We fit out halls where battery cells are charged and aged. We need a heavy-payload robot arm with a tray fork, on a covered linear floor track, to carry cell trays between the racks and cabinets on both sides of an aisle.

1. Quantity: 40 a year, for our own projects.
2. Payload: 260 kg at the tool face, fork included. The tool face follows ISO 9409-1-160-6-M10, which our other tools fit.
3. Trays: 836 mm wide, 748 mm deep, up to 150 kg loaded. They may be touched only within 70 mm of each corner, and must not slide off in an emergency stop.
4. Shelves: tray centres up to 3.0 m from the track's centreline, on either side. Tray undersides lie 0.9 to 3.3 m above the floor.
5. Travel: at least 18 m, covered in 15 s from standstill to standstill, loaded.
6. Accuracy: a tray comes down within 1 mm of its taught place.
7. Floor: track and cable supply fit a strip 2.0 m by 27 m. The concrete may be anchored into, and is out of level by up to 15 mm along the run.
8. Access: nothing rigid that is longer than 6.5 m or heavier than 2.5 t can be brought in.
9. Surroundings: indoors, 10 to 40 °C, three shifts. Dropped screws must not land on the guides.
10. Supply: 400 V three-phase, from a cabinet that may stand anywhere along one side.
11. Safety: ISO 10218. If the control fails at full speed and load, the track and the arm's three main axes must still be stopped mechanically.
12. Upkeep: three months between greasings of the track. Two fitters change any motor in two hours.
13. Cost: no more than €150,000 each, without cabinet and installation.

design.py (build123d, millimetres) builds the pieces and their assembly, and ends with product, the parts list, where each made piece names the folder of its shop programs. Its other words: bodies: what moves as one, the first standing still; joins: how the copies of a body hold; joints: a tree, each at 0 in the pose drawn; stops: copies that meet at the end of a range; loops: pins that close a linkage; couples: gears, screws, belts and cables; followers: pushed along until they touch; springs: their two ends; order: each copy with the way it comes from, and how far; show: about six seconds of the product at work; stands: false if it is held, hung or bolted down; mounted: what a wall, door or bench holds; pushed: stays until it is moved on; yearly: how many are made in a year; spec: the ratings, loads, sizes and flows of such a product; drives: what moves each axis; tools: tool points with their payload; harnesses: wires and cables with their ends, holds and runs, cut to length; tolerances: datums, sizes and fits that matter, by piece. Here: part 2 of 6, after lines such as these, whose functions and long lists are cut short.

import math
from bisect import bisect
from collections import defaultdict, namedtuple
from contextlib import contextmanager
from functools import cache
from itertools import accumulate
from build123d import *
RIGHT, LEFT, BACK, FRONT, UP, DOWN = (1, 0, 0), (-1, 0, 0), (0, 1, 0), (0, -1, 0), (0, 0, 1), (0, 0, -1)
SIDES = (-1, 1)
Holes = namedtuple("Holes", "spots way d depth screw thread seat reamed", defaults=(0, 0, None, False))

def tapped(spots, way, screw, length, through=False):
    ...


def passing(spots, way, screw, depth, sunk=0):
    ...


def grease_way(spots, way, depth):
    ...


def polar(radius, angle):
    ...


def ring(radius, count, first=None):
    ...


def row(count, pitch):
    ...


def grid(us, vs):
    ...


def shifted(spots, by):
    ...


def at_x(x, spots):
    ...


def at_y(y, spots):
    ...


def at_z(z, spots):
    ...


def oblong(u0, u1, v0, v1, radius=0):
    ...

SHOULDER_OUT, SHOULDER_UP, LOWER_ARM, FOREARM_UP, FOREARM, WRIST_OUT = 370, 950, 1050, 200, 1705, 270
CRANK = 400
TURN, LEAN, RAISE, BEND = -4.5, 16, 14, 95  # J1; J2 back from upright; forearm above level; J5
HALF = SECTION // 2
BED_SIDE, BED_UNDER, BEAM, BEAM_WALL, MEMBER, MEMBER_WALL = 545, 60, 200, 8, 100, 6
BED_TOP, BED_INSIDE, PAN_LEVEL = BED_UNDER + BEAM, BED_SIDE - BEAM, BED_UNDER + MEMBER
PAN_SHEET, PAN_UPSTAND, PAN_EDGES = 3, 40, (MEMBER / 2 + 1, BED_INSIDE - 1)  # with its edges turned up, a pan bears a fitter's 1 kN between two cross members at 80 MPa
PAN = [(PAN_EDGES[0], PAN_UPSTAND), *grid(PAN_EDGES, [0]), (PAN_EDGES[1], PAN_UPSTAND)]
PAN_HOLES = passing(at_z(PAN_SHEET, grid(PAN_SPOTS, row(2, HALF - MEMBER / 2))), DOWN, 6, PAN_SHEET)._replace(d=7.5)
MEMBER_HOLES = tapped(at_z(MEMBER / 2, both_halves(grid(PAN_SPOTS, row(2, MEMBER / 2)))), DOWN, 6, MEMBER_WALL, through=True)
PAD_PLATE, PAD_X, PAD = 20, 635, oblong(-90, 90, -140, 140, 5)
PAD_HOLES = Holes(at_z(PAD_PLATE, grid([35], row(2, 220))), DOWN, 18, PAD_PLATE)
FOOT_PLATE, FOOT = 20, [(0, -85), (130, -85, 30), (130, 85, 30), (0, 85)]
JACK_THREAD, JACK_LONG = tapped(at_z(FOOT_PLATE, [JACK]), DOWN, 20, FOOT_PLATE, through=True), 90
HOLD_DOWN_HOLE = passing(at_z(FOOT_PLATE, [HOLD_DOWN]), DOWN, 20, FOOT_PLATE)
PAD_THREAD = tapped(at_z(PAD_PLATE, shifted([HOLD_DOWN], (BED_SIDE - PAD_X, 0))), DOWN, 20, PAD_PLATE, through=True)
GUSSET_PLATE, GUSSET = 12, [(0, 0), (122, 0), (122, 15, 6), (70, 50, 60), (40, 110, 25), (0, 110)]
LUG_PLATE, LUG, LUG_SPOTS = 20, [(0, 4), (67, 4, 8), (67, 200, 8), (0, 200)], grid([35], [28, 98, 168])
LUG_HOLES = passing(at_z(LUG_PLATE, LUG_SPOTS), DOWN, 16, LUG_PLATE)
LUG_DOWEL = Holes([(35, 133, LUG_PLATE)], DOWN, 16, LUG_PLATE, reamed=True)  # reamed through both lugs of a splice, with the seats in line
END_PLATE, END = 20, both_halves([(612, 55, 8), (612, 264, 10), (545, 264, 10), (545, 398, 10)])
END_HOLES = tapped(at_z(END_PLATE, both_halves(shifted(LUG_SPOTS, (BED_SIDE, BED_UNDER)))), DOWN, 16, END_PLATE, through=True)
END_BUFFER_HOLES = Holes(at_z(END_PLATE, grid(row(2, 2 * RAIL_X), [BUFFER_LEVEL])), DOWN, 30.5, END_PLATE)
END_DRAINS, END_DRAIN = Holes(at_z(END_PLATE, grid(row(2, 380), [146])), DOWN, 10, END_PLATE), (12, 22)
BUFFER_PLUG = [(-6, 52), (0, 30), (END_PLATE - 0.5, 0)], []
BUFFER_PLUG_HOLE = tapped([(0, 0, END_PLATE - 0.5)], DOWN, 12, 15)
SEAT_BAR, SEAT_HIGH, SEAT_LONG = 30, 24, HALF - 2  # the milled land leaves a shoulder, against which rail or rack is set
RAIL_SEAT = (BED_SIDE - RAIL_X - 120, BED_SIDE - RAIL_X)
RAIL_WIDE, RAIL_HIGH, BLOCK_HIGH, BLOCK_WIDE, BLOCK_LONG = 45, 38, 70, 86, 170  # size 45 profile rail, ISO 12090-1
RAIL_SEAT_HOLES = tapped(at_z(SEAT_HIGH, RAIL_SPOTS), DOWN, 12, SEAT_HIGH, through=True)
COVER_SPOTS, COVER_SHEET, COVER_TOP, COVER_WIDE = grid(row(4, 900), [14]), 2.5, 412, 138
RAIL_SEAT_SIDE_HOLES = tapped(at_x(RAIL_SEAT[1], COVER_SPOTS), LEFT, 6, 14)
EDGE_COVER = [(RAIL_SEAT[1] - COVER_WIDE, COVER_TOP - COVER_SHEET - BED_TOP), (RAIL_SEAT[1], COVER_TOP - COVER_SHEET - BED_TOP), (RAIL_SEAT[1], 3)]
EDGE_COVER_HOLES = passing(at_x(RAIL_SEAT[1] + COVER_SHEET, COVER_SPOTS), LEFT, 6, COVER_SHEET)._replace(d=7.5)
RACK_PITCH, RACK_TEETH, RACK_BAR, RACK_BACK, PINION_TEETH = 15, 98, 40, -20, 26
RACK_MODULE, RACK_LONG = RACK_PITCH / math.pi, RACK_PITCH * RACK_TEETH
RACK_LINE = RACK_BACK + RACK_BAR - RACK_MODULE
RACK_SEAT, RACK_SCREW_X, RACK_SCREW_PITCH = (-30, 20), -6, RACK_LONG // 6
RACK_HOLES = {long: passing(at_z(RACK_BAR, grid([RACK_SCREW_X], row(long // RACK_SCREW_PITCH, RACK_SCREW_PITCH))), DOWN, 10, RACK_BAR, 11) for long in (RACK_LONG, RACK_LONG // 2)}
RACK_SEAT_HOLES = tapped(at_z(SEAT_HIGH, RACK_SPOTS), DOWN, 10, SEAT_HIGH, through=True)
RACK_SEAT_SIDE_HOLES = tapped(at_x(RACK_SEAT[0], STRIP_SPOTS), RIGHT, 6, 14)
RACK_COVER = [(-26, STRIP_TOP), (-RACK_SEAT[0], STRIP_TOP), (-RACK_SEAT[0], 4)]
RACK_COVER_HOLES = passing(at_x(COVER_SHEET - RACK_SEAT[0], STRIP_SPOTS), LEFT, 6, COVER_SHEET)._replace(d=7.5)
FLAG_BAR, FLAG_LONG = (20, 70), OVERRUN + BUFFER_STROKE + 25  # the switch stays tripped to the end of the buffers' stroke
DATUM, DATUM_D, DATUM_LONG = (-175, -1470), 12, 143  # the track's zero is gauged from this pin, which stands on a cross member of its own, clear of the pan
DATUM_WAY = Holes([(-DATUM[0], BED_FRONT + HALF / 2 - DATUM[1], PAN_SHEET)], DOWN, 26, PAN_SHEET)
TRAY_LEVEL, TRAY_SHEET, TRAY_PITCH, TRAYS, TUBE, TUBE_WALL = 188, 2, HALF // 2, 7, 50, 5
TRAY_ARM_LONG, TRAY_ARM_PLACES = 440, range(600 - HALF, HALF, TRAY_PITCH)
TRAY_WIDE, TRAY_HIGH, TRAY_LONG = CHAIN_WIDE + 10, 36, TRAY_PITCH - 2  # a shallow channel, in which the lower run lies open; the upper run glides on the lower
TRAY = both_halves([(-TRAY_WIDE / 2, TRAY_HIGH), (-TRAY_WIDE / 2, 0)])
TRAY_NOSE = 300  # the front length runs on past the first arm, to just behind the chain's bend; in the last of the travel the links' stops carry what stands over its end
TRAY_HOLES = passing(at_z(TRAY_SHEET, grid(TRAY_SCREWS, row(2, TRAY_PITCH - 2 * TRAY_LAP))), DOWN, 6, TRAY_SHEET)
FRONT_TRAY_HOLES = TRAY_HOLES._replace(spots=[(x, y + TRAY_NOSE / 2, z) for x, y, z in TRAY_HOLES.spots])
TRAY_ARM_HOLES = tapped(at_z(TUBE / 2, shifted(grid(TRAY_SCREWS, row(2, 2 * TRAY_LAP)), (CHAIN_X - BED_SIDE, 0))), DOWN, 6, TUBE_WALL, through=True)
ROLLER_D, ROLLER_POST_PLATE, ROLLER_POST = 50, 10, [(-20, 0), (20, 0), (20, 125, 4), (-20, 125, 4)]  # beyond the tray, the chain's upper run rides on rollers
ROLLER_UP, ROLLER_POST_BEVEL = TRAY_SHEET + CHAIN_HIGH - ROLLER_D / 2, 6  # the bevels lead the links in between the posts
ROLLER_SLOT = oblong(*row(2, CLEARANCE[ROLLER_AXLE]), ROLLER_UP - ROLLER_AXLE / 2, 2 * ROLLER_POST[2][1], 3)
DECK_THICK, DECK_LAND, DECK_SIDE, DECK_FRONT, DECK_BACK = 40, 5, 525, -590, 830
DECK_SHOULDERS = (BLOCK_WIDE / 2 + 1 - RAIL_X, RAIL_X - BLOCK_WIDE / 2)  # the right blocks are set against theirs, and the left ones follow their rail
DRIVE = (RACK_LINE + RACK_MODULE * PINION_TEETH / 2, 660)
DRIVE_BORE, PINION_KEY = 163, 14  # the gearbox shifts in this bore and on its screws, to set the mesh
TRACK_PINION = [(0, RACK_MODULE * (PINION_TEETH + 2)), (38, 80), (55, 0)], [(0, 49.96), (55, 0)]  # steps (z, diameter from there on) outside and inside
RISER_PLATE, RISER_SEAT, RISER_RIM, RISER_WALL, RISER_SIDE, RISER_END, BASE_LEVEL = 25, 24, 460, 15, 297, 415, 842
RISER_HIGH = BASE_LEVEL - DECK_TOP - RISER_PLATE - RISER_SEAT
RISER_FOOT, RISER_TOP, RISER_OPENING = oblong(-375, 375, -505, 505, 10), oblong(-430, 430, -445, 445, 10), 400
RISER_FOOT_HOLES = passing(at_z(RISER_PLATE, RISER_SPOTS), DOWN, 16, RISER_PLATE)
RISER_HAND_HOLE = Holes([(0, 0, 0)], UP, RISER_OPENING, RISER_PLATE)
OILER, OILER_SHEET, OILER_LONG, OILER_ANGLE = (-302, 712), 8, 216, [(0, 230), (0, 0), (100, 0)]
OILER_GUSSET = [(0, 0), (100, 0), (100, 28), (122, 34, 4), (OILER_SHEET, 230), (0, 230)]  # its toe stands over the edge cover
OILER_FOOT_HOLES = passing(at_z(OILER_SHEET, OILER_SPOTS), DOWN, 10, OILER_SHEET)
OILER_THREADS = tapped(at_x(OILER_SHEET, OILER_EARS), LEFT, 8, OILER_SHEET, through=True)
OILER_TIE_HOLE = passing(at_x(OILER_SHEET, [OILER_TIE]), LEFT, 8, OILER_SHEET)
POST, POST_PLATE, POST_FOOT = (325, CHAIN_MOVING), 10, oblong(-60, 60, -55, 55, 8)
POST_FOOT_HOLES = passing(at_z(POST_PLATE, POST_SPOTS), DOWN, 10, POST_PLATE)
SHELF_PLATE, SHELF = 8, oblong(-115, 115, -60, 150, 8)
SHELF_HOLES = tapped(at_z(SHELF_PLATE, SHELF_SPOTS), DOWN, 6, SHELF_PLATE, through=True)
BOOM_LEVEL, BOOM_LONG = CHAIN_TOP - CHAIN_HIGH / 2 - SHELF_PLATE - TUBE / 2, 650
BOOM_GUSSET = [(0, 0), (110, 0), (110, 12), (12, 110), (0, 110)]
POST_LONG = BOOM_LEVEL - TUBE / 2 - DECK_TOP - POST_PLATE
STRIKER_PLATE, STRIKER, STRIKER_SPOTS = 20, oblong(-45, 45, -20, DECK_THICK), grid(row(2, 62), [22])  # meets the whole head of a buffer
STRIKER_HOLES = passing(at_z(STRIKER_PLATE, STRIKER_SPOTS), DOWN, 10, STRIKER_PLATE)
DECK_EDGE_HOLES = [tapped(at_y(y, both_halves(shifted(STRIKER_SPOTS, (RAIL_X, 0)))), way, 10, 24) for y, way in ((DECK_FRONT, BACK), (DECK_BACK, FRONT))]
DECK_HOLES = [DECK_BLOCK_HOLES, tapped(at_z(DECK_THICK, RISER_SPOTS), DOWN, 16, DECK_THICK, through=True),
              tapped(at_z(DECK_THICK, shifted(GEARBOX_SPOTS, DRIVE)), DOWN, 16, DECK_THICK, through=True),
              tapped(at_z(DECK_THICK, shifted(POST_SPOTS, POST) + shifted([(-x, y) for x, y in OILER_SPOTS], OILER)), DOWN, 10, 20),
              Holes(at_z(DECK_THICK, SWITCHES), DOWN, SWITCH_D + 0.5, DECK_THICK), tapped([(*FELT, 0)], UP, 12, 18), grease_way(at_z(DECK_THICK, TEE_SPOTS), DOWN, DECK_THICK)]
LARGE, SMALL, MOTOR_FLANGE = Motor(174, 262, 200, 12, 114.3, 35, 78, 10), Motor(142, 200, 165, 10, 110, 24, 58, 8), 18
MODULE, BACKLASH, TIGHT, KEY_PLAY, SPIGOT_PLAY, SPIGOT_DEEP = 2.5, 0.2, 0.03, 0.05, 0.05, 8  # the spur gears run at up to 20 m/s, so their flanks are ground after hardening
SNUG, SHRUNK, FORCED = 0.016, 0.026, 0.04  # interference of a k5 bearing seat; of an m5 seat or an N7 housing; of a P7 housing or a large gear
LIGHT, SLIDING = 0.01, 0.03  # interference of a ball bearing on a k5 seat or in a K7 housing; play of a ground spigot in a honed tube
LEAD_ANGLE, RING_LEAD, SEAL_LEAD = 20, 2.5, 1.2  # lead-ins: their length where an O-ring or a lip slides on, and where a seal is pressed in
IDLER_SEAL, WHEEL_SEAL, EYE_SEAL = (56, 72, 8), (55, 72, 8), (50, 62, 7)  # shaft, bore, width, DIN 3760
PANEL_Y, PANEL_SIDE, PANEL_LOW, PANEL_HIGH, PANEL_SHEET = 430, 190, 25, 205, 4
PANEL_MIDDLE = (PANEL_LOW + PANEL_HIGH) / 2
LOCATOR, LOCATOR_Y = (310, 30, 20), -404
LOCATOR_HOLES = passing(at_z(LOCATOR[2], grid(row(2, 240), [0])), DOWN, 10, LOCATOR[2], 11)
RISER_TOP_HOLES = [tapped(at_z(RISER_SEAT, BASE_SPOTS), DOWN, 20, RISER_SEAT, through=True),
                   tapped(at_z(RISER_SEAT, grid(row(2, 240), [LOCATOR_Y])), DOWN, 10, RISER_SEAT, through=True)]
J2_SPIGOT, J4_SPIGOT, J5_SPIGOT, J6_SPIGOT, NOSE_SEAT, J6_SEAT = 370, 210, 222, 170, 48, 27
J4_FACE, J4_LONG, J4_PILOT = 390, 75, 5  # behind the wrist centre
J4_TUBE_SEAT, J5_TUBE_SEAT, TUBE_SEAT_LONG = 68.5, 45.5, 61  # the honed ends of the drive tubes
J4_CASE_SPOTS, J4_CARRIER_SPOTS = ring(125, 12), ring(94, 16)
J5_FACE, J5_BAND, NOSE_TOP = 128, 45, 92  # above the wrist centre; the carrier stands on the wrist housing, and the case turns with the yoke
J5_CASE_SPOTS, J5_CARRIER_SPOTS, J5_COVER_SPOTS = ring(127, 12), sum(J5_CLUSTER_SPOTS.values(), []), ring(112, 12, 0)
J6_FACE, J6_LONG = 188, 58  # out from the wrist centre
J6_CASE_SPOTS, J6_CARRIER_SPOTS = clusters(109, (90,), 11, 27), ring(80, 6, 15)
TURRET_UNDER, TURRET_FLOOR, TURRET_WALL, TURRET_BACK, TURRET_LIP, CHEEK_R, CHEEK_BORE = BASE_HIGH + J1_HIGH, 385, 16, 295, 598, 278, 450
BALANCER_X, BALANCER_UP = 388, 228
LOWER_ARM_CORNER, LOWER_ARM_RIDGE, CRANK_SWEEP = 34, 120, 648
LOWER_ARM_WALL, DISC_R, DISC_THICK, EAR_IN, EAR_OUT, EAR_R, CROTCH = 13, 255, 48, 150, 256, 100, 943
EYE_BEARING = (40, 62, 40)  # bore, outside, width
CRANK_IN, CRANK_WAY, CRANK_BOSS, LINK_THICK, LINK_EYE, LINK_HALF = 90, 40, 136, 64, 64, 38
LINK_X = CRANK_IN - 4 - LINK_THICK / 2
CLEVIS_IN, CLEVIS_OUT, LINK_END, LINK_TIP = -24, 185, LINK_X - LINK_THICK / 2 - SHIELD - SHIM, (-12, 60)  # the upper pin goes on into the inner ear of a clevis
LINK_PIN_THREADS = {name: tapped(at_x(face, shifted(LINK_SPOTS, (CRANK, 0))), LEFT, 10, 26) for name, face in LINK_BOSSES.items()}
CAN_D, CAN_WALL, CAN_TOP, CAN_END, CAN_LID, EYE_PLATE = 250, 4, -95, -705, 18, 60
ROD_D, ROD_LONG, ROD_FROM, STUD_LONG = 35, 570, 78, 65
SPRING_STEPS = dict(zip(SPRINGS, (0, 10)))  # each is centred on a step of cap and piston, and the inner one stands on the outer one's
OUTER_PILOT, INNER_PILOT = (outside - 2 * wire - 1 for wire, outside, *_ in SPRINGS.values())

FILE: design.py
PISTON = [(-22, INNER_PILOT), (-SPRING_STEPS["Inner spring"], OUTER_PILOT), (0, 204), (18, 0)], [(-22, ROD_D + 0.2), (0, 20.5), (18, 0)]
CAN_EYE = [(-55, CAN_TOP), (55, CAN_TOP), (55, 56, 40), (-55, 56, 40)]
ROD_EYE = [(-28, ROD_FROM), (-28, 48, 10), (-46, 25, 30), (-46, -46, 45), (46, -46, 45), (46, 25, 30), (28, 48, 10), (28, ROD_FROM)]
EYE_BORE = Holes([(0, 0, 0)], UP, EYE_BEARING[1] - FORCED, EYE_PLATE)
CAN_EYE_GREASE, ROD_EYE_GREASE = (grease_way([(-half, 6, EYE_PLATE / 2)], RIGHT, half - 28) for half in (CAN_EYE[1][0], ROD_EYE[4][0]))
ROD_EYE_HOLE = tapped([(0, ROD_FROM, EYE_PLATE / 2)], FRONT, 20, 30)
ROD_HOLES = [tapped([(0, 0, 0)], UP, 20, 46), tapped([(0, 0, ROD_LONG)], DOWN, 20, 46)]
PEG_D, PEG_LONG, PEG_ANGLE, PEG_PLACES = 25, 42, 45, (-215, -575)
TAB_PLATE, TAB = 10, [(-15, 0), (15, 0), (24, 57, 18), (-24, 57, 18)]
TAB_HOLE = Holes([(0, 35, 0)], UP, 18, TAB_PLATE)
BALANCER_LONG = math.dist(polar(LOWER_ARM, LEAN), (BALANCER_UP, 0))
SPRING_SEAT = CAN_END + CAN_LID + 8
SPRING_FITTED = ROD_FROM + ROD_LONG - BALANCER_LONG - SPRING_SEAT

# ---------------------------------------------------------------- upper arm (y back from the elbow axis): y, half width, z0, z1, fullness below
UPPER_ARM_ROWS = [(-1260, 121, 79, 321, 2), (-700, 130, 70, 330, 2), (-420, 137, 58, 335, 2.1), (-230, 142, 30, 338, 2.7), (-110, 144, -12, 339, 3.2),
                  (0, 144, -50, 339, 3.4), (200, 142, -15, 336, 3), (380, 132, 10, 328, 2.6), (500, 118, 30, 318, 2.3)]
UPPER_ARM_WALL, NOSE_Y, GEAR_FACE, GEAR_FLOOR, GEAR_FRONT, MOTOR_PLATE = 15, J4_FACE - FOREARM, 540, 482, 468, 28
FOREARM_COLLAR = [(0, 0), (138, 0), (138, 45, 8), (126, 75, 30), (116, 150), (0, 150)]
WRIST_WHEEL, WRIST_PINION, WRIST_SLANT = 80, 38, 28  # a pinion passes through the seat of its motor, which so comes out alone
WRIST_MOTORS = shifted([*(polar(MODULE * (WRIST_WHEEL + WRIST_PINION) / 2, turn - WRIST_SLANT) for turn in (0, -90)), (0, 0)], (0, FOREARM_UP))  # J4, J5, J6; the rear link swings in under J4
WRIST_CLOCKS, SHAFT_WAYS = [turn + WRIST_SLANT for turn in (90, -90, -90)], (101, 101, 72)
MOTOR_SPOTS = [(-x, z) for x, z in WRIST_MOTORS]  # seen from behind, as the gear case is
GEAR_CASE = [(182, -52, 60), (182, 120, 60), (128, 190, 60), (128, 330, 100), (-105, 330, 70), (-160, 222, 40), (-252, 222, 60), (-252, 24, 60), (-14, 24, 12), (-14, -52, 40)]
GEAR_CASE_SPOTS = [(45, -37), (122, -37), (168, 10), (165, 100), (92, 280), (-75, 295), (-150, 208), (-236, 160), (-200, 38), (-40, 42)]
GEAR_CASE_PINS = [(128, 150), (-237, 92)]  # reamed through plate and gear case together, with a plug in both wheels' bearing seats; the two are then marked as a pair
GEAR_ROOMS = [(154, (-150, 120)), (154, (80, 50)), (214, (0, FOREARM_UP)), (76, (-36, 96))]
GEAR_CASE_DOWELS = Holes(at_y(GEAR_FACE, [(-u, z) for u, z in GEAR_CASE_PINS]), FRONT, 10, GEAR_FACE - GEAR_FRONT, reamed=True)
GEAR_CASE_HOLES = tapped(at_y(GEAR_FACE, [(-u, z) for u, z in GEAR_CASE_SPOTS]), FRONT, 8, 22)
FOREARM_HOLES = tapped(at_y(NOSE_Y, shifted(J4_CASE_SPOTS, (0, FOREARM_UP))), BACK, 10, 26)
CLEVIS_GAP, CLEVIS_CHEEK, CLEVIS_ROOF, CLEVIS_ROOT, KEEL_TOP = (LINK_X - LINK_THICK / 2 - 4, CRANK_IN), 140, 78, 12, 106
CLEVIS_SIDE = [(150, 56), (CRANK - 16, -66, 60), (GEAR_FRONT, -66, 66), (GEAR_FRONT, 128), (150, 76)]
CLEVIS_PLAN = [(CLEVIS_IN, 100), (70, 100), (CLEVIS_CHEEK, 290, 30), (CLEVIS_CHEEK, GEAR_FACE), (CLEVIS_IN, GEAR_FACE)]
CLEVIS_BOSS = [(CRANK - 66, -68, 66), (GEAR_FRONT + 30, -68), (GEAR_FRONT + 30, 66), (CRANK - 66, 66, 66)]
CLEVIS_ROOM = [(150, -100), (200, -40), (CRANK - 24, CLEVIS_ROOF, 70), (GEAR_FRONT + 4, CLEVIS_ROOF, 45), (GEAR_FRONT + 4, 6, 10), (GEAR_FRONT + 30, -20, 20), (GEAR_FRONT + 30, -100)]
KEEL = [(215, -60), (215, 10), (340, KEEL_TOP, 80), (GEAR_FACE, KEEL_TOP), (GEAR_FACE, -60)]
SLEEVE_WAY = [(0, 0), (50, 0, 8), (50, 120), (0, 120)]
ARM_PADS = [(-1120, 330), (-330, 342), (-160, 345), (280, 340), (410, 333)]  # y, top
ARM_PAD_HOLES = [tapped(at_z(top, grid(row(2, 50), [y])), DOWN, 8, 10) for y, top in ARM_PADS]
MOTOR_PLATE_HOLES = passing(at_z(MOTOR_PLATE, GEAR_CASE_SPOTS), DOWN, 8, MOTOR_PLATE, 9)
MOTOR_PLATE_GREASE = grease_way(at_z(MOTOR_PLATE, [(0, 296), (-208, 89)]), DOWN, MOTOR_PLATE)
MOTOR_PLATE_DOWELS = Holes(at_z(MOTOR_PLATE, GEAR_CASE_PINS), DOWN, 10, MOTOR_PLATE, reamed=True)
MOTOR_PLATE_THREADS = tapped(at_z(MOTOR_PLATE, [s for place in MOTOR_SPOTS for s in shifted(ring(SMALL.circle / 2, 4, 45 + WRIST_SLANT), place)]), DOWN, 10, 16)
# The side box is a hood over the clamp where the harness parts for the wrist motors. It is open below and behind, and comes off with two screws
SIDE_BOX_SHEET, SIDE_BOX_LONG, SIDE_BOX_X, SIDE_BOX_Y, SIDE_BOX_DEEP = 2, 196, -146, 345, 92
SIDE_BOX = [(60, 0), (150, 0), (115, SIDE_BOX_DEEP), (-128, SIDE_BOX_DEEP)]  # up, out
SIDE_BOX_END = [(0, 0), *SIDE_BOX[1:3], (0, SIDE_BOX_DEEP)]
SIDE_BOX_THREADS = tapped(at_x(SIDE_BOX_X, shifted(grid(row(2, 120), [20]), (SIDE_BOX_Y, FOREARM_UP))), RIGHT, 6, 10)
SIDE_BOX_HOLES = passing(at_z(SIDE_BOX_SHEET, grid([80], row(2, 120))), DOWN, 6, SIDE_BOX_SHEET)
SIDE_BOX_ACCESS = Holes(at_z(SIDE_BOX_DEEP, grid([80], row(2, 120))), DOWN, 14, SIDE_BOX_SHEET)
ELBOW_WALL = 90  # closes the grease room behind each elbow bearing
ELBOW_GREASE = grease_way([(side * (ELBOW_WALL + 4.5), *polar(EAR_R - 12, 225)) for side in SIDES], (0, *polar(-1, 225)), 34)
UPPER_ARM_HOLES = [FOREARM_HOLES, GEAR_CASE_HOLES, GEAR_CASE_DOWELS, LINK_PIN_THREADS["Upper link pin"], SIDE_BOX_THREADS, ELBOW_GREASE, *ARM_PAD_HOLES]
WINDOW_HALF = 74

# ---------------------------------------------------------------- wrist drive line
J4_BEARING, J5_BEARING, NECK_BEARING, NEEDLE_BEARING, IDLER_BEARING = (80, 100, 10), (60, 78, 10), (55, 90, 18), (25, 32, 16), (30, 62, 16)
J4_WHEEL = [(-22, MODULE * (WRIST_WHEEL + 2)), (0, 86), (6, 80 + LIGHT), (26, J4_TUBE_SEAT - SLIDING), (71, 0)], [(-22, WHEEL_SEAL[1] - FORCED), (WHEEL_SEAL[2] - 22, 57), (71, 0)]  # z runs forward
J4_WHEEL_GROOVE = (J4_WHEEL[0][2][0] + J4_BEARING[2], 2.2, 78.6)  # start, width, diameter: its snap ring SW 80 holds the wheel in its bearing when the forearm points up
CIRCLIP, SNAP_RING = (30, 1.2), (84.2, 2)  # outside and thickness
J5_WHEEL = [(-34, 60 + LIGHT), (-24, 66), (-22, MODULE * (WRIST_WHEEL + 2)), (0, WHEEL_SEAL[0]), (16, J5_TUBE_SEAT - SLIDING), (55, 0)], [(-34, 33), (55, 0)]
J4_PLANE, J5_PLANE = GEAR_FLOOR + 6, GEAR_FACE - 24
J4_PINION = [(0, MODULE * (WRIST_PINION + 2)), (22, 44), (70, 0)], [(0, SMALL.shaft - SHRUNK), (70, 0)]
J5_PINION = [(0, MODULE * (WRIST_PINION + 2)), (22, 44), (42, 0)], [(0, SMALL.shaft - SHRUNK), (42, 0)]
NECK_END = J4_FACE - J4_LONG
NECK_SHOULDER, NECK_WAY, IDLER_SEAT = 182, 86, (66, 98)
NECK_SEAT, NECK_BEARING_END = NECK_BEARING[1] - LIGHT, NECK_END - J4_PILOT
BIG_MITRE, SMALL_MITRE = (32, 13, 42, 31, 48), (20, 10, 16, 18, 30)  # teeth, face, bore, front and back from the apex
THRUST_BEARING, THRUST_RACE = (25, 42, 4), 1  # AXK 2542 between two races AS 2542, ISO 3031: it leads the small mitre gear's thrust into the quill's nose
QUILL_NOSE = SMALL_MITRE[4] + THRUST_BEARING[2]
QUILL = [(QUILL_NOSE, 42 + TIGHT), (48, 62), (NECK_SHOULDER, 55 + LIGHT), (NECK_SHOULDER + 19, 54.2), (NECK_BEARING_END - 19, 55 + LIGHT), (NECK_END, J5_TUBE_SEAT - SLIDING), (NECK_END + 60, 0)], \
        [(QUILL_NOSE, 32 - TIGHT), (QUILL_NOSE + NEEDLE_BEARING[2], 26), (NECK_END + 44, 32 - TIGHT), (NECK_END + 60, 0)]  # z runs back
IDLER_TIP, IDLER_GEAR_AT, WASHER = 17.95, 103, (5.3, 20, 1.5)
SPINDLE = [(IDLER_TIP, 16 + SHRUNK), (30, NEEDLE_BEARING[0]), (QUILL_NOSE + NEEDLE_BEARING[2], 24.2), (NECK_END + 44, NEEDLE_BEARING[0]), (NECK_END + 65, SMALL.shaft), (NECK_END + 110, 0)], []
SPINDLE_GROOVE = (QUILL[0][-1][0] + 1, 1.3, 23.9)  # start, width, diameter, DIN 471: its circlip holds a thrust washer behind the quill
END_PLAY = 2  # between each end of a drive tube and its shoulder: the saw, the stack of castings and 40 K take 2 of the 4 at most
# Drive tubes: diameter, wall, front end, rear end, length of the key slots
TUBES = {"J4 tube": (80, 6, NOSE_Y + 55 + END_PLAY, J4_PLANE - 26 - END_PLAY, 38), "J5 tube": (50, 2.5, NECK_END - FOREARM + END_PLAY, J5_PLANE - 16 - END_PLAY, 37),
         "J6 tube": (30, 4, NECK_END + 65 - FOREARM + END_PLAY, GEAR_FACE + MOTOR_PLATE - 6 - END_PLAY, 43)}
J6_TUBE_SEATS = [Holes([(0, 0, z)], way, SMALL.shaft + SLIDING, 56, reamed=True) for z, way in ((0, UP), (TUBES["J6 tube"][3] - TUBES["J6 tube"][2], DOWN))]
# Half way along, a sealed bearing in a rubber cushion steadies each inner tube in the next, so that none whirls below 3400 rpm
CORE_BEARING, STEADY_BEARING, STEADY_PLACE, STEADY_PLAY = (30, 42, 7), (50, 65, 7), -400, 0.05
CUSHION, CUSHION_LIP = 1.8, 2  # squeezed to 1.5; its lips keep it on the bearing
IDLER_WHEEL, IDLER_PINION = 56, 38
IDLER_X = MODULE * (IDLER_WHEEL + IDLER_PINION) / 2
IDLER_LAND, IDLER_WAY = (44, 60), IDLER_SEAL[0] + 2  # the seal's land is wider than the mitre gear, which so passes through the fitted seal
IDLER_SHAFT = [(IDLER_TIP, 16 + SHRUNK), (30, 36), (IDLER_LAND[0], IDLER_SEAL[0]), (IDLER_LAND[1], 36), (IDLER_SEAT[0], 30 + LIGHT), (IDLER_SEAT[1] - 0.5, 25 + SHRUNK), (IDLER_GEAR_AT + 15, 0)], []  # z runs down
IDLER_HOLE = tapped([(0, 0, IDLER_TIP)], UP, 5, 9)
IDLER_HUB = (IDLER_SEAT[1] - IDLER_GEAR_AT, 36)  # each idler runs in two angular contact bearings, back to back; its gear's hub is pressed home on their inner rings
IDLER_GEARS = {teeth: ([IDLER_HUB, (0, MODULE * (teeth + 2)), (15, 0)], [(IDLER_HUB[0], 25), (15, 0)]) for teeth in (IDLER_WHEEL, IDLER_PINION)}
J6_INPUT = [(IDLER_X + 18 - J6_FACE, 16 + SHRUNK), (IDLER_X + 30 - J6_FACE, 25), (10, 45), (40, 0)], []
NECK_SPAN = NECK_BEARING_END - NECK_SHOULDER - 2 * NECK_BEARING[2]
NECK_SPACER = [(0, 89.85), (NECK_SPAN, 0)], [(0, 82), (NECK_SPAN, 0)]
# Keys, DIN 6885: width, height, length; key seats: key, middle along the shaft, floor from the axis
LONG_KEY, SHORT_KEY = (8, 5, 28), (4, 4, 10)
J4_WHEEL_KEYS, J5_WHEEL_KEYS = [(LONG_KEY, 48, 31.4)], [(LONG_KEY, 37, 20)]
QUILL_KEYS, SPINDLE_KEYS = [(SHORT_KEY, QUILL_NOSE + 7, 18.6), (LONG_KEY, NECK_END + 22, 20)], [(SHORT_KEY, 24, 5.6), (LONG_KEY, NECK_END + 87, 9)]
IDLER_KEYS = [(SHORT_KEY, 24, 5.6), (SHORT_KEY, IDLER_GEAR_AT + 8, 10.1)]

# ---------------------------------------------------------------- wrist housing (y back, z along J5) and yoke (x along J6)
NOSE_R, NOSE_UNDER, NOSE_DISC, NOSE_RIM, MITRE_ROOM, MITRE_FLOOR, NOSE_WAY = 64, -58, 106, 67, 96, -44, 64
NOSE = [(0, NOSE_UNDER), (NOSE_R, NOSE_UNDER, 2), (NOSE_R, 45, 64), (NOSE_DISC, NOSE_RIM, 8), (NOSE_DISC, NOSE_TOP), (0, NOSE_TOP)]  # a waist that flares into the seat of the J5 carrier
NOSE_POCKET, NOSE_FLOOR = 28, 16  # width of the pockets for the carrier's screws, and the metal over them
NOSE_HOLES = passing(at_z(NOSE_TOP - NOSE_FLOOR, J5_CARRIER_SPOTS), UP, 12, NOSE_FLOOR)
NECK_ROWS = [(0, 52, -54, 77, 2, 2.6), (105, 53, -55, 77, 2, 2.6), (190, 56, -60, 64, 2.2, 2.4), (240, 66, -68, 70, 2.1, 2.1), (285, 78, -78, 78, 2, 2)]  # y, half width, z0, z1, fullness above and below
NECK_FLANGE = 36
NECK_GREASE = grease_way(at_z(-62, grid([0], (140, 160))), UP, 22)
HARD_WASHER = (24, 13, 2.5)  # ISO 7089, 300 HV, under each M12 head that bears on aluminium; the wrist's M12 screws are tightened to 45 kN
NECK_HOLES = passing(at_y(NECK_END - NECK_FLANGE, J4_CARRIER_SPOTS), BACK, 12, NECK_FLANGE)._replace(seat=(25, 10))
RING_HOLES = tapped(at_z(J5_FACE, J5_CASE_SPOTS), DOWN, 10, 22)
RING_R, RING_UNDER, YOKE_GAP, YOKE_UNDER, OVAL_PLATE = 140, 96, 62, -120, 8
YOKE_RECESS, RECESS_FLOOR = oblong(135, 153, 6, 66, 9), 72
# The yoke's body is a wedge that lets the neck pass at 125 degrees, and widens over it into a shoulder under the ring: z; x and half width of its heel and of its hip; half width at the J6 face
YOKE_ROWS = [(-112, 62, 24, 165, 50, 50), (-85, 64, 16, 156, 88, 89), (-50, 70, 7, 153, 110, 112), (0, 72, 5, 156, 122, 122), (35, 72, 8, 155, 121, 118), (70, 68, 50, 140, 116, 109),
             (100, 52, 116, 125, 116, 96), (J5_FACE - 3, 48, 127, 120, 110, 84)]
YOKE_SWEEP = [(0, 2), (100, 2, 8), (J5_SPIGOT / 2, 50, 60), (J5_SPIGOT / 2, J5_FACE), (0, J5_FACE)]  # room for the nose and its screws
OVAL = ((0, 96), (IDLER_X, 69))
OVAL_RIM, OVAL_WAIST, IDLER_ROOF = 20, ((0, 65), (IDLER_X, 54)), -9  # over its rim, the gear case draws in to the waist
OVAL_SPOTS = [polar(87, a) for a in range(80, 281, 40)] + shifted([polar(61, a) for a in (-75, -25, 25, 75)], (IDLER_X, 0)) + [(72, 73), (72, -73)]
OVAL_HOLES = passing(at_z(0, OVAL_SPOTS), UP, 6, OVAL_PLATE)
YOKE_THREADS = [tapped(at_x(J6_FACE, J6_CASE_SPOTS), LEFT, 10, 21.5), tapped(at_z(YOKE_UNDER, OVAL_SPOTS), UP, 6, 14)]
KEEPER_SPOTS = ring(38, 3)  # washers that hold the idlers' bearings in
KEEPER_THREADS = tapped(at_z(-IDLER_SEAT[1], KEEPER_SPOTS + shifted(KEEPER_SPOTS, (IDLER_X, 0))), UP, 5, 11)
YOKE_GREASE = [grease_way([(144, side * RECESS_FLOOR, 18)], (0, -side, 0), 54) for side in SIDES]
OVAL_GREASE = tapped(at_z(0, grid((-50, IDLER_X + 30), [0])), UP, 6, OVAL_PLATE, through=True)

# ---------------------------------------------------------------- tool flange, ISO 9409-1-160-6-M10, and fork (z out from the flange, y up)
TOOL_FLANGE_THICK, TOOL_SPOTS = WRIST_OUT - J6_FACE - J6_LONG, ring(80, 6)
TOOL_FLANGE = [(0, 200), (TOOL_FLANGE_THICK, 0)], [(0, 100), (TOOL_FLANGE_THICK, 0)]
TOOL_FLANGE_HOLES = passing(at_z(TOOL_FLANGE_THICK, J6_CARRIER_SPOTS), DOWN, 12, TOOL_FLANGE_THICK, 13)
TOOL_FLANGE_THREADS = tapped(at_z(TOOL_FLANGE_THICK, TOOL_SPOTS), DOWN, 10, TOOL_FLANGE_THICK, through=True)
TOOL_DOWEL = polar(80, 0)
TOOL_FLANGE_DOWEL = Holes(at_z(TOOL_FLANGE_THICK, [TOOL_DOWEL]), DOWN, 10, TOOL_FLANGE_THICK, reamed=True)
FRAME_WIDE, FRAME_HIGH, FRAME_THICK, FORK_BAR, STILE_DEEP, TINE_LONG, TINE_HIGH = 826, 330, 30, 30, 55, 850, 30
FRAME_WINDOWS = [(x, y, 215, 110) for x in row(3, 265) for y in row(2, 144)]
ADAPTER_PLATE, ADAPTER, ADAPTER_SPOTS = 15, oblong(-160, 160, *row(2, FRAME_HIGH)), grid(row(2, 265), row(3, 140))
ADAPTER_HOLES, ADAPTER_FRAME_HOLES = passing(at_z(ADAPTER_PLATE, TOOL_SPOTS), DOWN, 10, ADAPTER_PLATE), passing(at_z(0, ADAPTER_SPOTS), UP, 10, ADAPTER_PLATE)
ADAPTER_DOWEL = Holes(at_z(ADAPTER_PLATE, [TOOL_DOWEL]), DOWN, 10, ADAPTER_PLATE, reamed=True)
STILE_SPOTS, STILE_CORNER = grid([-100, 20, 40, 130], [FRAME_THICK / 2]), 20
FRAME_THREADS = [tapped(at_z(0, ADAPTER_SPOTS), UP, 10, FRAME_THICK, through=True), *(tapped(at_x(side * FRAME_WIDE / 2, STILE_SPOTS), (-side, 0, 0), 8, 17) for side in SIDES)]
STILE_HOLES = {side: passing(at_x(side * FORK_BAR / 2, shifted(STILE_SPOTS, (0, ADAPTER_PLATE))), (-side, 0, 0), 8, FORK_BAR) for side in SIDES}
TINE_TOP = TINE_HIGH - FRAME_HIGH / 2
BRACE_BAR, BRACE_SLOPE, BRACE_RUN, BRACE_LAND, WINDOW_CORNER = (12, 52), 13, 620, 110, 12
# Four rests, two of each hand, nest the corners of a tray of 836 x 748 with 1 to spare all round: 35 of floor under each corner, a lip beside it and one across its end
REST_SIDES, REST_LONG, REST_FLOOR, REST_BEVEL, REST_HEEL = (-45, FORK_BAR / 2), 80, 10, 3, STILE_DEEP + 5
REST_END_LIP, REST_SIDE_LIP = (20, 30), (-9, 40, 24)  # length and height; inner face, start and height

REST_SPOTS = (9, 68)
REST_SLEEVE = (8, 6.4, 10)  # outside, bore, length: the screw clamps this, not the plastic
REST_HOLES = [passing([(0, top, z)], FRONT, 6, top, top - REST_SLEEVE[2])._replace(d=REST_SLEEVE[0]) for z, top in zip(REST_SPOTS, (REST_END_LIP[-1], REST_SIDE_LIP[-1]))]
TINE_HOLES = tapped(at_y(TINE_TOP, grid([0], [z for spot in REST_SPOTS for z in (REST_HEEL + spot, TINE_LONG - spot)])), FRONT, 6, 15)

# ---------------------------------------------------------------- connector panel (x to the left, y up) and cable ways
SIZE_10B, SIZE_24B, SOCKET_HALF, SOCKET_HIGH, SOCKET_DEEP = 73, 120, 21.5, 28, 14  # lengths of the heavy-duty housings 10 B and 24 B, IEC 61984
SOCKETS = dict(zip(grid([-142, -84, -26], [PANEL_MIDDLE]), (SIZE_24B, SIZE_24B, SIZE_10B)))
SOCKET_HOLES = {long: passing(at_z(4, grid(row(2, 32), row(2, long + 10))), DOWN, 4, 4) for long in (SIZE_10B, SIZE_24B)}
# A hood has a gland for each cable, which seals and grips it and bonds its screen: M25 for 13 to 18, M20 for 7 to 13. Place, across flats
HOOD_HIGH, HOOD_GLANDS, HOOD_GLAND_LONG = 76, {SIZE_24B: ((37, 29), (0, 29), (-37, 24)), SIZE_10B: ((0, 24),)}, 26
HOOD_PIN, LEVER_HOOK = (14, 10), [(3, -14), (4.5, -14), (4.5, 6), (3.5, 6), (2.4, 2.8), (2.4, 1.85), (3, 1.05)]  # the pin from the hood's end and rim; the hook about the pin
BATTERY, PORT_COVERS, AIR_PORTS, EAR_SPOTS = (42, PANEL_MIDDLE), grid([102, 138], [92]), grid([105, 135], [160]), grid([0], row(2, 76))
EAR_SCREW_HOLES = passing(at_z(4, EAR_SPOTS), DOWN, 4, 4)
BOARD, BOARD_SIZE, BOARD_THICK, STANDOFF = (116, PANEL_MIDDLE - 1), (84, 112), 1.6, 10
BOARD_SPOTS = grid(row(2, BOARD_SIZE[0] - 10), row(2, BOARD_SIZE[1] - 10))
BOARD_HOLES = passing(at_z(BOARD_THICK, BOARD_SPOTS), DOWN, 3, BOARD_THICK)._replace(d=3.2)
STANDOFF_HOLE = tapped([(0, 0, STANDOFF)], DOWN, 3, 6)
PANEL_THREADS = [tapped(at_z(PANEL_SHEET, spots), DOWN, screw, PANEL_SHEET, through=True) for screw, spots in (
    (3, shifted(BOARD_SPOTS, BOARD)), (10, AIR_PORTS),
    (4, [(u + x, v + y) for (u, v), long in SOCKETS.items() for x, y, _ in SOCKET_HOLES[long].spots] + [s for place in (BATTERY, *PORT_COVERS) for s in shifted(EAR_SPOTS, place)]))]
BATTERY_WAY = Holes(at_z(PANEL_SHEET, [BATTERY]), DOWN, 12, PANEL_SHEET)
STRAP, STRAP_SHEET, STAY_SHEET, TONGUE, TONGUE_PLATE, TONGUE_LEVEL, TIE_AT = 24, 4, 8, 250, 10, 66, 90
EARTH_HOLE, EARTH_LUG = tapped([(BATTERY[0], 170, PANEL_SHEET)], DOWN, 6, PANEL_SHEET, through=True), 1
CABLE_BRACKET, BRACKET_SPOTS = [(0, TIE_AT + 20), (0, 0), (90, 0)], grid([50, 75], [0])
BRACKET_HOLES, STAY_HOLES = (passing(at_z(sheet, BRACKET_SPOTS), DOWN, 6, sheet) for sheet in (STRAP_SHEET, STAY_SHEET))
STAY_LEAN, STAY_LONG = 22, 305
CABLE_STAY = [polar(STAY_LONG, 90 + STAY_LEAN), *CABLE_BRACKET[1:]]
# Seats of the brackets in their castings: heel, way of the leg, way of the foot
TURRET_BRACKETS = [((18, 0, TURRET_FLOOR), UP, RIGHT), ((-55, -148, TURRET_FLOOR), UP, BACK)]
LOWER_ARM_BRACKETS, LEDGE = [((-40, -22, 330), DOWN, FRONT), ((-3, -22, 690), UP, RIGHT)], (32, 20)
UPPER_ARM_BRACKETS = [((-186, GEAR_FRONT, 30), FRONT, RIGHT)]
HOOK_AT, HOOK_OUT = (0, -LARGE.frame / 2, 60), 65
HOOK_HOLE = tapped([HOOK_AT], BACK, 8, 12)


# ================================================================ sketches and features
def on(origin, way, across=None):
    """The plane through origin that faces that way."""
    way = Vector(way)
    return Plane(origin, across or (BACK if abs(way.X) > 0.9 else RIGHT), way)


def rounded_path(points, closed=True):
    """Lines through (u, v) or (u, v, corner radius)."""
    corners = []
    for k, p in enumerate(points):
        here = Vector(*p[:2])
        if len(p) < 3 or not p[2]:
            corners.append((here, None, here))
            continue
        a, b = ((Vector(*q[:2]) - here).normalized() for q in (points[k - 1], points[(k + 1) % len(points)]))
        half = math.acos(a.dot(b)) / 2
        corners.append((here + a * (p[2] / math.tan(half)), here + (a + b).normalized() * (p[2] / math.sin(half) - p[2]), here + b * (p[2] / math.tan(half))))
    edges = []
    for k, (start, middle, end) in enumerate(corners):
        if middle is not None:
            edges.append(Edge.make_three_point_arc(start, middle, end))
        onward = corners[(k + 1) % len(corners)][0]
        if (closed or k < len(corners) - 1) and (onward - end).length > 1e-6:
            edges.append(Edge.make_line(end, onward))
    return edges


def outline(points, plane=Plane.XY):
    return plane * Face(Wire(rounded_path(points)))


def disc(d, centre=(0, 0), plane=Plane.XY):
    return plane * Face(Wire.make_circle(d / 2, Plane((*centre, 0))))


def slab(sketch, plane, start, end, mode=Mode.ADD):
    """Extrudes a sketch, or an outline's points, between two heights over the plane."""
    face = plane.offset(start) * (sketch if isinstance(sketch, Face) else outline(sketch))
    return extrude(face, end - start, dir=plane.z_dir, mode=mode)


ALONG_X, ALONG_Y, ALONG_Z = Plane.YZ, Plane((0, 0, 0), LEFT, BACK), Plane.XY  # sketches in (y, z), (-x, z) and (x, y)


def spun(points, plane=Plane.XY, mode=Mode.ADD):
    """Revolves (radius, height) points about the plane's normal."""
    return revolve(plane * outline(points, Plane.XZ), Axis(plane.origin, plane.z_dir), mode=mode)


def lead_rise(long):
    return long * math.tan(math.radians(LEAD_ANGLE))


def lead_in(mouth, way, d, long=RING_LEAD):
    """Opens the mouth of a bore that runs that way."""
    spun([(0, 0), (d / 2 + lead_rise(long), 0), (d / 2, long), (0, long)], on(mouth, way), Mode.SUBTRACT)


def contour(steps, inside=False, lead=0.5, ramp=None):
    """(radius, z) along steps of (z, diameter from there on), with a lead-in on every edge that stands out; the step at z = ramp has the long one for a seal."""
    points, way = [], 1 if inside else -1
    broken = lambda step: step if step < 2 * lead else lead
    for k, ((z0, d), (z1, _)) in enumerate(zip(steps, steps[1:])):
        r = d / 2
        before = lead if k == 0 else broken(way * (steps[k - 1][1] - d) / 2)
        after = lead if k == len(steps) - 2 else broken(way * (steps[k + 1][1] - d) / 2)
        rise, long = (lead_rise(RING_LEAD), RING_LEAD) if z0 == ramp else (before, before)
        points += [(r + way * rise, z0), (r, z0 + long)] if d and before > 0 else [(r, z0)]
        points += [(r, z1 - after), (r + way * after, z1)] if d and after > 0 else [(r, z1)]
    return [p for k, p in enumerate(points) if k == 0 or math.dist(p, points[k - 1]) > 1e-6]


def turned(steps, ramp=None):
    """Revolves a lathe piece about z from its steps outside and inside."""
    outside, inside = steps
    hollow = contour(inside or [(outside[0][0], 0), (outside[-1][0], 0)], inside=True)
    return spun(contour(outside, ramp=ramp) + hollow[::-1])


def bore(*sets):
    """Drills, taps and counterbores sets of holes."""
    tools = []
    for holes in sets:
        r, wide = holes.d / 2, holes.screw / 2
        side = [(r, 0), (r, holes.depth), (0, holes.depth)]
        if holes.thread == holes.depth:
            side = [(wide, 0), (wide, holes.depth), (0, holes.depth)]
        elif holes.thread:
            side = [(wide, 0), (wide, holes.thread), (r, holes.thread), (r, holes.depth), (0, holes.depth + 0.6 * r)]
        if holes.seat:
            side = [(holes.seat[0] / 2, 0), (holes.seat[0] / 2, holes.seat[1]), (side[0][0], holes.seat[1]), *side[1:]]
        tool = Solid.revolve(outline([(0, 0), *side], Plane.XZ), 360, Axis.Z)
        tools += [tool.moved(on(spot, holes.way).location) for spot in holes.spots]
    if tools:
        add(tools, mode=Mode.SUBTRACT)


def plate(points, thick, *holes):
    with BuildPart() as piece:
        slab(points, ALONG_Z, 0, thick)
        bore(*holes)
    return piece.part


def lathe_piece(steps, *holes, keys=(), ramp=None):
    with BuildPart() as piece:
        turned(steps, ramp)
        bore(*holes)
        key_seats(keys)
    return piece.part


def square_tube(size, wall, plane, start, end, *holes):
    with BuildPart() as piece:
        with BuildSketch(plane.offset(start)):
            RectangleRounded(size, size, 2 * wall)
            RectangleRounded(size - 2 * wall, size - 2 * wall, wall, mode=Mode.SUBTRACT)
        extrude(amount=end - start)
        bore(*holes)
    return piece.part


def round_stock(d, inside, start, end, *holes):
    with BuildPart() as piece:
        with BuildSketch(Plane.XY.offset(start)):
            Circle(d / 2)
            if inside:
                Circle(inside / 2, mode=Mode.SUBTRACT)
        extrude(amount=end - start)
        bore(*holes)
    return piece.part


def folds(line):
    """The angle of each bend along a line of (x, z), positive toward the sheet's side."""
    headings = [math.degrees(math.atan2(b[1] - a[1], b[0] - a[0])) for a, b in zip(line, line[1:])]
    return headings, [(b - a + 180) % 360 - 180 for a, b in zip(headings, headings[1:])]


def bend_radius(sheet):
    return sheet if sheet < 6 else 1.5 * sheet


def folded(line, sheet, long, *holes):
    """Sheet along y that lies to the left of a line of (x, z)."""
    (headings, bends), inside = folds(line), bend_radius(sheet)
    near, far = [], []
    for point, heading, bend in zip(line, [headings[0], *headings], [0, *bends, 0]):
        du, dv = polar(sheet / math.cos(math.radians(bend / 2)), heading + bend / 2 + 90)
        radii = (0, 0) if not bend else (inside + sheet, inside) if bend > 0 else (inside, inside + sheet)
        near.append((*point, radii[0]))
        far.append((point[0] + du, point[1] + dv, radii[1]))
    with BuildPart() as piece:
        slab(near + far[::-1], Plane.XZ, -long / 2, long / 2)
        bore(*holes)
    return piece.part


def key_outline(key, middle=0):
    return oblong(-key[0] / 2, key[0] / 2, middle - key[2] / 2, middle + key[2] / 2, key[0] / 2)


def key_seats(keys):
    for key, middle, floor in keys:
        slab(key_outline(key, middle), ALONG_X, floor, floor + key[1], Mode.SUBTRACT)


def keyway_top(shaft, wide):
    return shaft / 2 + (3.3 if wide > 4 else 1.8)


def keyway(shaft, wide, start, end):
    slab(oblong(0, keyway_top(shaft, wide), -wide / 2, wide / 2), ALONG_Z, start, end, Mode.SUBTRACT)


def tooth_gap(module, teeth, backlash=BACKLASH):
    """(radius, half angle of the gap) from root to tip, as a 20 degree hob leaves it."""
    pitch, pressure = module * teeth / 2, math.radians(20)
    root, base = pitch - 1.25 * module, pitch * math.cos(pressure)
    involute = lambda angle: math.tan(angle) - angle
    radii = [(root + module * high, module * fillet_in) for high, fillet_in in ((0, 0.08), (0.15, 0.035), (0.4, 0.008), (0.8, 0), (1.25, 0), (1.8, 0), (2.3, 0))]
    return [(r, (math.pi * module + 2 * backlash) / (4 * pitch) - involute(pressure) + involute(math.acos(min(base / r, 1))) - narrower / r) for r, narrower in radii]


def cut_teeth(module, teeth, start, end):
    """A tooth stands on +x."""
    gap, edges = tooth_gap(module, teeth)[::3 if teeth > 50 else 1], []
    flanks = [[polar(r, 360 * (k + 0.5) / teeth + side * math.degrees(a)) for r, a in gap[::side]] for k in range(teeth) for side in (-1, 1)]
    for flank, onward in zip(flanks, flanks[1:] + flanks[:1]):
        edges += [*(Edge.make_three_point_arc(*flank[k:k + 3]) for k in range(0, len(gap) - 1, 2)), Edge.make_line(flank[-1], onward[0])]
    slab(Face(Wire.make_circle(module * (teeth / 2 + 2)), [Wire(edges)]), ALONG_Z, start, end, Mode.SUBTRACT)


def toothed_span(steps):
    outside = steps[0]
    k = max(range(len(outside)), key=lambda i: outside[i][1])
    return outside[k][0], outside[k + 1][0]


def spur_gear(steps, teeth, key_wide=0, keys=(), module=MODULE):
    with BuildPart() as gear:
        turned(steps)
        cut_teeth(module, teeth, *toothed_span(steps))
        if key_wide:
            (start, shaft), (end, _) = steps[1][-2:]
            keyway(shaft, key_wide, start, end)
        key_seats(keys)
    return gear.part


def section(x, y0, y1, z0, z1, above, below, mid):
    """The outline across x: y0 to y1 wide at height mid, z0 to z1 high; the fullness above and below is 2 for an ellipse, 6 for nearly square."""
    y, half, edges = (y0 + y1) / 2, (y1 - y0) / 2, []
    for high, power in zip((z1 - mid, z0 - mid), (above, below)):
        turns = [k * math.pi / 400 for k in range(401)]
        rise = [abs(math.sin(t)) ** (2 / power) if 0 < k < 400 else 0 for k, t in enumerate(turns)]
        fine = [Vector(x, y + half * math.copysign(abs(math.cos(t)) ** (2 / power), math.cos(t)), mid + high * r) for t, r in zip(turns, rise)]
        run = [0, *accumulate((b - a).length for a, b in zip(fine, fine[1:]))]
        spots = [(bisect(run, s := run[-1] * k / 16) - 1, s) for k in range(1, 16)]
        points = [fine[0], *(fine[i] + (fine[i + 1] - fine[i]) * ((s - run[i]) / (run[i + 1] - run[i])) for i, s in spots), fine[-1]]
        ways = [Vector(0, 0, way * high).normalized() * (run[-1] / 16) for way in (1, -1)]
        edges.append(Edge.make_spline(points, ways, parameters=list(range(17)), scale=False))
    return Wire(edges)


def arm_section(z, x0, ridge_x, ridge_y, x1, x2, y0, y1, wall):
    """The lower arm at height z, less a wall: its left flank runs from x0 in front over a ridge to x1 behind, and its right one stands at x2."""
    corners = [(x0 + wall, y0 + wall), (x2 - wall, y0 + wall), (x2 - wall, y1 - wall), (x1 + wall, y1 - wall)]
    return outline([*((*p, LOWER_ARM_CORNER - wall) for p in corners), (ridge_x + wall, ridge_y, LOWER_ARM_RIDGE - wall)], ALONG_Z.offset(z)).outer_wire()


def yoke_section(z, heel_x, heel_y, hip_x, hip_y, front_y):
    flanks = []
    for side in SIDES:
        heel, hip, front = Vector(heel_x, side * heel_y, z), Vector(hip_x, side * hip_y, z), Vector(J6_FACE + 2, side * front_y, z)
        flanks.append(Edge.make_bezier(*(heel, hip + (heel - hip) / 8, hip, hip + (front - hip) / 4, front)[::-side]))
    return Wire([flanks[0], Edge.make_line(flanks[0] @ 1, flanks[1] @ 0), flanks[1], Edge.make_line(flanks[1] @ 1, flanks[0] @ 0)])


def flowing(rows, plane, count, shape=section, ruled=False):
    """A smooth solid along the plane's x or, with the lower arm's and the yoke's sections, its z; each row holds the sizes of one section."""
    steps = [b[0] - a[0] for a, b in zip(rows, rows[1:])]
    rates = [[(v - u) / h for u, v in zip(a, b)] for a, b, h in zip(rows, rows[1:], steps)]
    slopes = [rates[0], *([2 * p * q / (p + q) if p * q > 0 else 0 for p, q in zip(a, b)] for a, b in zip(rates, rates[1:])), rates[-1]]
    wires = []
    for i in range(count):
        s, k = i * sum(steps) / (count - 1), 0
        while k < len(steps) - 1 and s > steps[k]:
            s, k = s - steps[k], k + 1
        t, h = s / steps[k], steps[k]
        r = [(1 + 2 * t) * (1 - t) ** 2 * a + t * (1 - t) ** 2 * h * p + t * t * (3 - 2 * t) * b + t * t * (t - 1) * h * q for a, b, p, q in zip(rows[k], rows[k + 1], slopes[k], slopes[k + 1])]
        wires.append(plane * shape(*r))
    return Solid.make_loft(wires, ruled)


def drafted(points, plane, start, end, mode=Mode.ADD):
    """An outline that narrows by 1.5 degrees from start to end."""
    face = plane.offset(start) * (points if isinstance(points, Face) else outline(points))
    way = plane.z_dir * math.copysign(1, end - start)
    return extrude(face if face.normal_at().dot(way) > 0 else -face, abs(end - start), taper=1.5, mode=mode)


def blend(radius):
    """Rounds the edges where the last feature met the piece."""
    fillet(edges(Select.NEW), radius)


def egg(ends):
    """The outline round two circles (x, radius) on the x axis."""
    (x0, r0), (x1, r1) = ends
    angle = math.degrees(math.acos((r0 - r1) / (x1 - x0)))
    a, b = ([Vector(x, 0) + Vector(*polar(r, side * angle)) for side in SIDES] for x, r in ends)
    return Face(Wire([Edge.make_three_point_arc(a[1], (x0 - r0, 0), a[0]), Edge.make_line(a[0], b[0]), Edge.make_three_point_arc(b[0], (x1 + r1, 0), b[1]), Edge.make_line(b[1], a[1])]))


# ================================================================ bed
@cache
def make_side_beam():
    return square_tube(BEAM, BEAM_WALL, ALONG_Y, -HALF, HALF)


@cache
def make_middle_beam():
    return square_tube(MEMBER, MEMBER_WALL, ALONG_Y, -HALF, HALF)


@cache
def make_cross_member():
    return square_tube(MEMBER, MEMBER_WALL, ALONG_X, -BED_INSIDE, BED_INSIDE, MEMBER_HOLES)


@cache
def make_tray_arm():
    return square_tube(TUBE, TUBE_WALL, ALONG_X, 0, TRAY_ARM_LONG, TRAY_ARM_HOLES)


@cache
def make_pan():
    return folded(PAN, PAN_SHEET, SEAT_LONG, PAN_HOLES)


@cache
def make_datum_pan():
    return folded(PAN, PAN_SHEET, SEAT_LONG, PAN_HOLES, DATUM_WAY)


@cache
def make_floor_pad():
    return plate(PAD, PAD_PLATE, PAD_HOLES, PAD_THREAD)


@cache
def make_foot():
    return plate(FOOT, FOOT_PLATE, JACK_THREAD, HOLD_DOWN_HOLE)


@cache
def make_gusset():
    return plate(GUSSET, GUSSET_PLATE)


@cache
def make_splice_lug():
    return plate(LUG, LUG_PLATE, LUG_HOLES, LUG_DOWEL)


@cache
def make_end_plate():
    with BuildPart() as end:
        slab(END, ALONG_Z, 0, END_PLATE)
        with BuildSketch():
            with Locations(*(spot[:2] for spot in END_DRAINS.spots)):
                SlotOverall(*END_DRAIN[::-1], rotation=90)
        extrude(amount=END_PLATE, mode=Mode.SUBTRACT)
        bore(END_HOLES, END_BUFFER_HOLES)
    return end.part


@cache
def make_buffer_plug():
    return lathe_piece(BUFFER_PLUG, BUFFER_PLUG_HOLE)


def shouldered_seat(edges, land, *holes):
    with BuildPart() as seat:
        slab(oblong(*edges, *row(2, SEAT_LONG)), ALONG_Z, 0, SEAT_BAR)
        slab(oblong(*land, *row(2, SEAT_LONG)), ALONG_Z, SEAT_HIGH, SEAT_BAR, Mode.SUBTRACT)
        bore(*holes)
    return seat.part


@cache
def make_rail_seat():
    return shouldered_seat(RAIL_SEAT, (RAIL_SEAT[0], RAIL_WIDE / 2), RAIL_SEAT_HOLES, RAIL_SEAT_SIDE_HOLES)


@cache
def make_rack_seat():
    return shouldered_seat(RACK_SEAT, (RACK_BACK, RACK_SEAT[1]), RACK_SEAT_HOLES, RACK_SEAT_SIDE_HOLES)


@cache
def make_rack(long):
    half = lambda x: RACK_PITCH / 4 + BACKLASH / 2 + x * math.tan(math.radians(20))
    root, tip = -1.25 * RACK_MODULE, 1.1 * RACK_MODULE
    with BuildPart() as rack:
        with BuildSketch():
            with Locations((RACK_BACK + RACK_BAR / 2, 0)):
                Rectangle(RACK_BAR, long - 0.4)
            with Locations(*grid([RACK_LINE], row(long // RACK_PITCH + 1, RACK_PITCH))):
                Polygon((root, -half(root)), (tip, -half(tip)), (tip, half(tip)), (root, half(root)), align=None, mode=Mode.SUBTRACT)
        extrude(amount=RACK_BAR)
        bore(RACK_HOLES[long])
    return rack.part


@cache
def make_edge_cover():
    return folded(EDGE_COVER, COVER_SHEET, SEAT_LONG, EDGE_COVER_HOLES)


@cache
def make_rack_cover():
    return folded(RACK_COVER, COVER_SHEET, SEAT_LONG, RACK_COVER_HOLES)


@cache
def make_chain_tray():
    return folded(TRAY, TRAY_SHEET, TRAY_LONG, TRAY_HOLES)


@cache
def make_front_chain_tray():
    return folded(TRAY, TRAY_SHEET, TRAY_LONG + TRAY_NOSE, FRONT_TRAY_HOLES)


@cache
def make_roller_post():
    half, high, _ = ROLLER_POST[2]
    with BuildPart() as post:
        slab(ROLLER_POST, ALONG_Z, 0, ROLLER_POST_PLATE)
        for side in SIDES:
            slab([(side * half, 0), (side * half, ROLLER_POST_BEVEL), (side * (half - ROLLER_POST_BEVEL), 0)], ALONG_Y, 0, high, Mode.SUBTRACT)
        slab(ROLLER_SLOT, ALONG_Z, 0, ROLLER_POST_PLATE, Mode.SUBTRACT)
    return post.part


@cache
def make_datum_pin():
    return round_stock(DATUM_D, 0, 0, DATUM_LONG)


@cache
def make_switch_flag():
    return plate(oblong(*row(2, FLAG_BAR[0]), *row(2, FLAG_LONG)), FLAG_BAR[1])


# ================================================================ carriage and riser
@cache
def make_carriage_plate():
    with BuildPart() as deck:
        slab(oblong(-DECK_SIDE, DECK_SIDE, DECK_FRONT, DECK_BACK, 15), ALONG_Z, 0, DECK_THICK)
        slab(disc(DRIVE_BORE, DRIVE), ALONG_Z, 0, DECK_THICK, Mode.SUBTRACT)
        for side, shoulder in zip(SIDES, DECK_SHOULDERS):  # lands of the guide blocks
            slab(oblong(shoulder, side * DECK_SIDE, DECK_FRONT, DECK_BACK), ALONG_Z, 0, DECK_LAND, Mode.SUBTRACT)
        bore(*DECK_HOLES, *DECK_EDGE_HOLES)
    return deck.part


@cache
def make_striker():
    return plate(STRIKER, STRIKER_PLATE, STRIKER_HOLES)


@cache
def make_track_pinion():
    return spur_gear(TRACK_PINION, PINION_TEETH, PINION_KEY, module=RACK_MODULE)


@cache
def make_riser_foot():
    return plate(RISER_FOOT, RISER_PLATE, RISER_FOOT_HOLES, RISER_HAND_HOLE)


@cache
def make_riser_top():
    with BuildPart() as top:
        slab(RISER_TOP, ALONG_Z, 0, RISER_SEAT)
        slab(disc(RISER_RIM), ALONG_Z, 0, RISER_PLATE)
        bore(*RISER_TOP_HOLES, RISER_HAND_HOLE)
    return top.part


@cache
def make_riser_end():
    return plate(oblong(-RISER_SIDE, RISER_SIDE, 0, RISER_HIGH), RISER_WALL)


@cache
def make_riser_side():
    return plate(oblong(RISER_WALL - RISER_END, RISER_END - RISER_WALL, 0, RISER_HIGH), RISER_WALL)


@cache
def make_locating_bar():
    return plate(oblong(-LOCATOR[0] / 2, LOCATOR[0] / 2, -LOCATOR[1] / 2, LOCATOR[1] / 2), LOCATOR[2], LOCATOR_HOLES)


@cache
def make_lubricator_angle():
    return folded(OILER_ANGLE, OILER_SHEET, OILER_LONG, OILER_FOOT_HOLES, OILER_TIE_HOLE, OILER_THREADS)


@cache
def make_lubricator_gusset():
    return plate(OILER_GUSSET, OILER_SHEET)


@cache
def make_post_foot():
    return plate(POST_FOOT, POST_PLATE, POST_FOOT_HOLES)


@cache
def make_chain_post():
    return square_tube(TUBE, TUBE_WALL, ALONG_Z, 0, POST_LONG)


@cache
def make_chain_boom():
    return square_tube(TUBE, TUBE_WALL, ALONG_X, 0, BOOM_LONG)


@cache
def make_boom_gusset():
    return plate(BOOM_GUSSET, SHELF_PLATE)


@cache
def make_chain_shelf():
    return plate(SHELF, SHELF_PLATE, SHELF_HOLES)
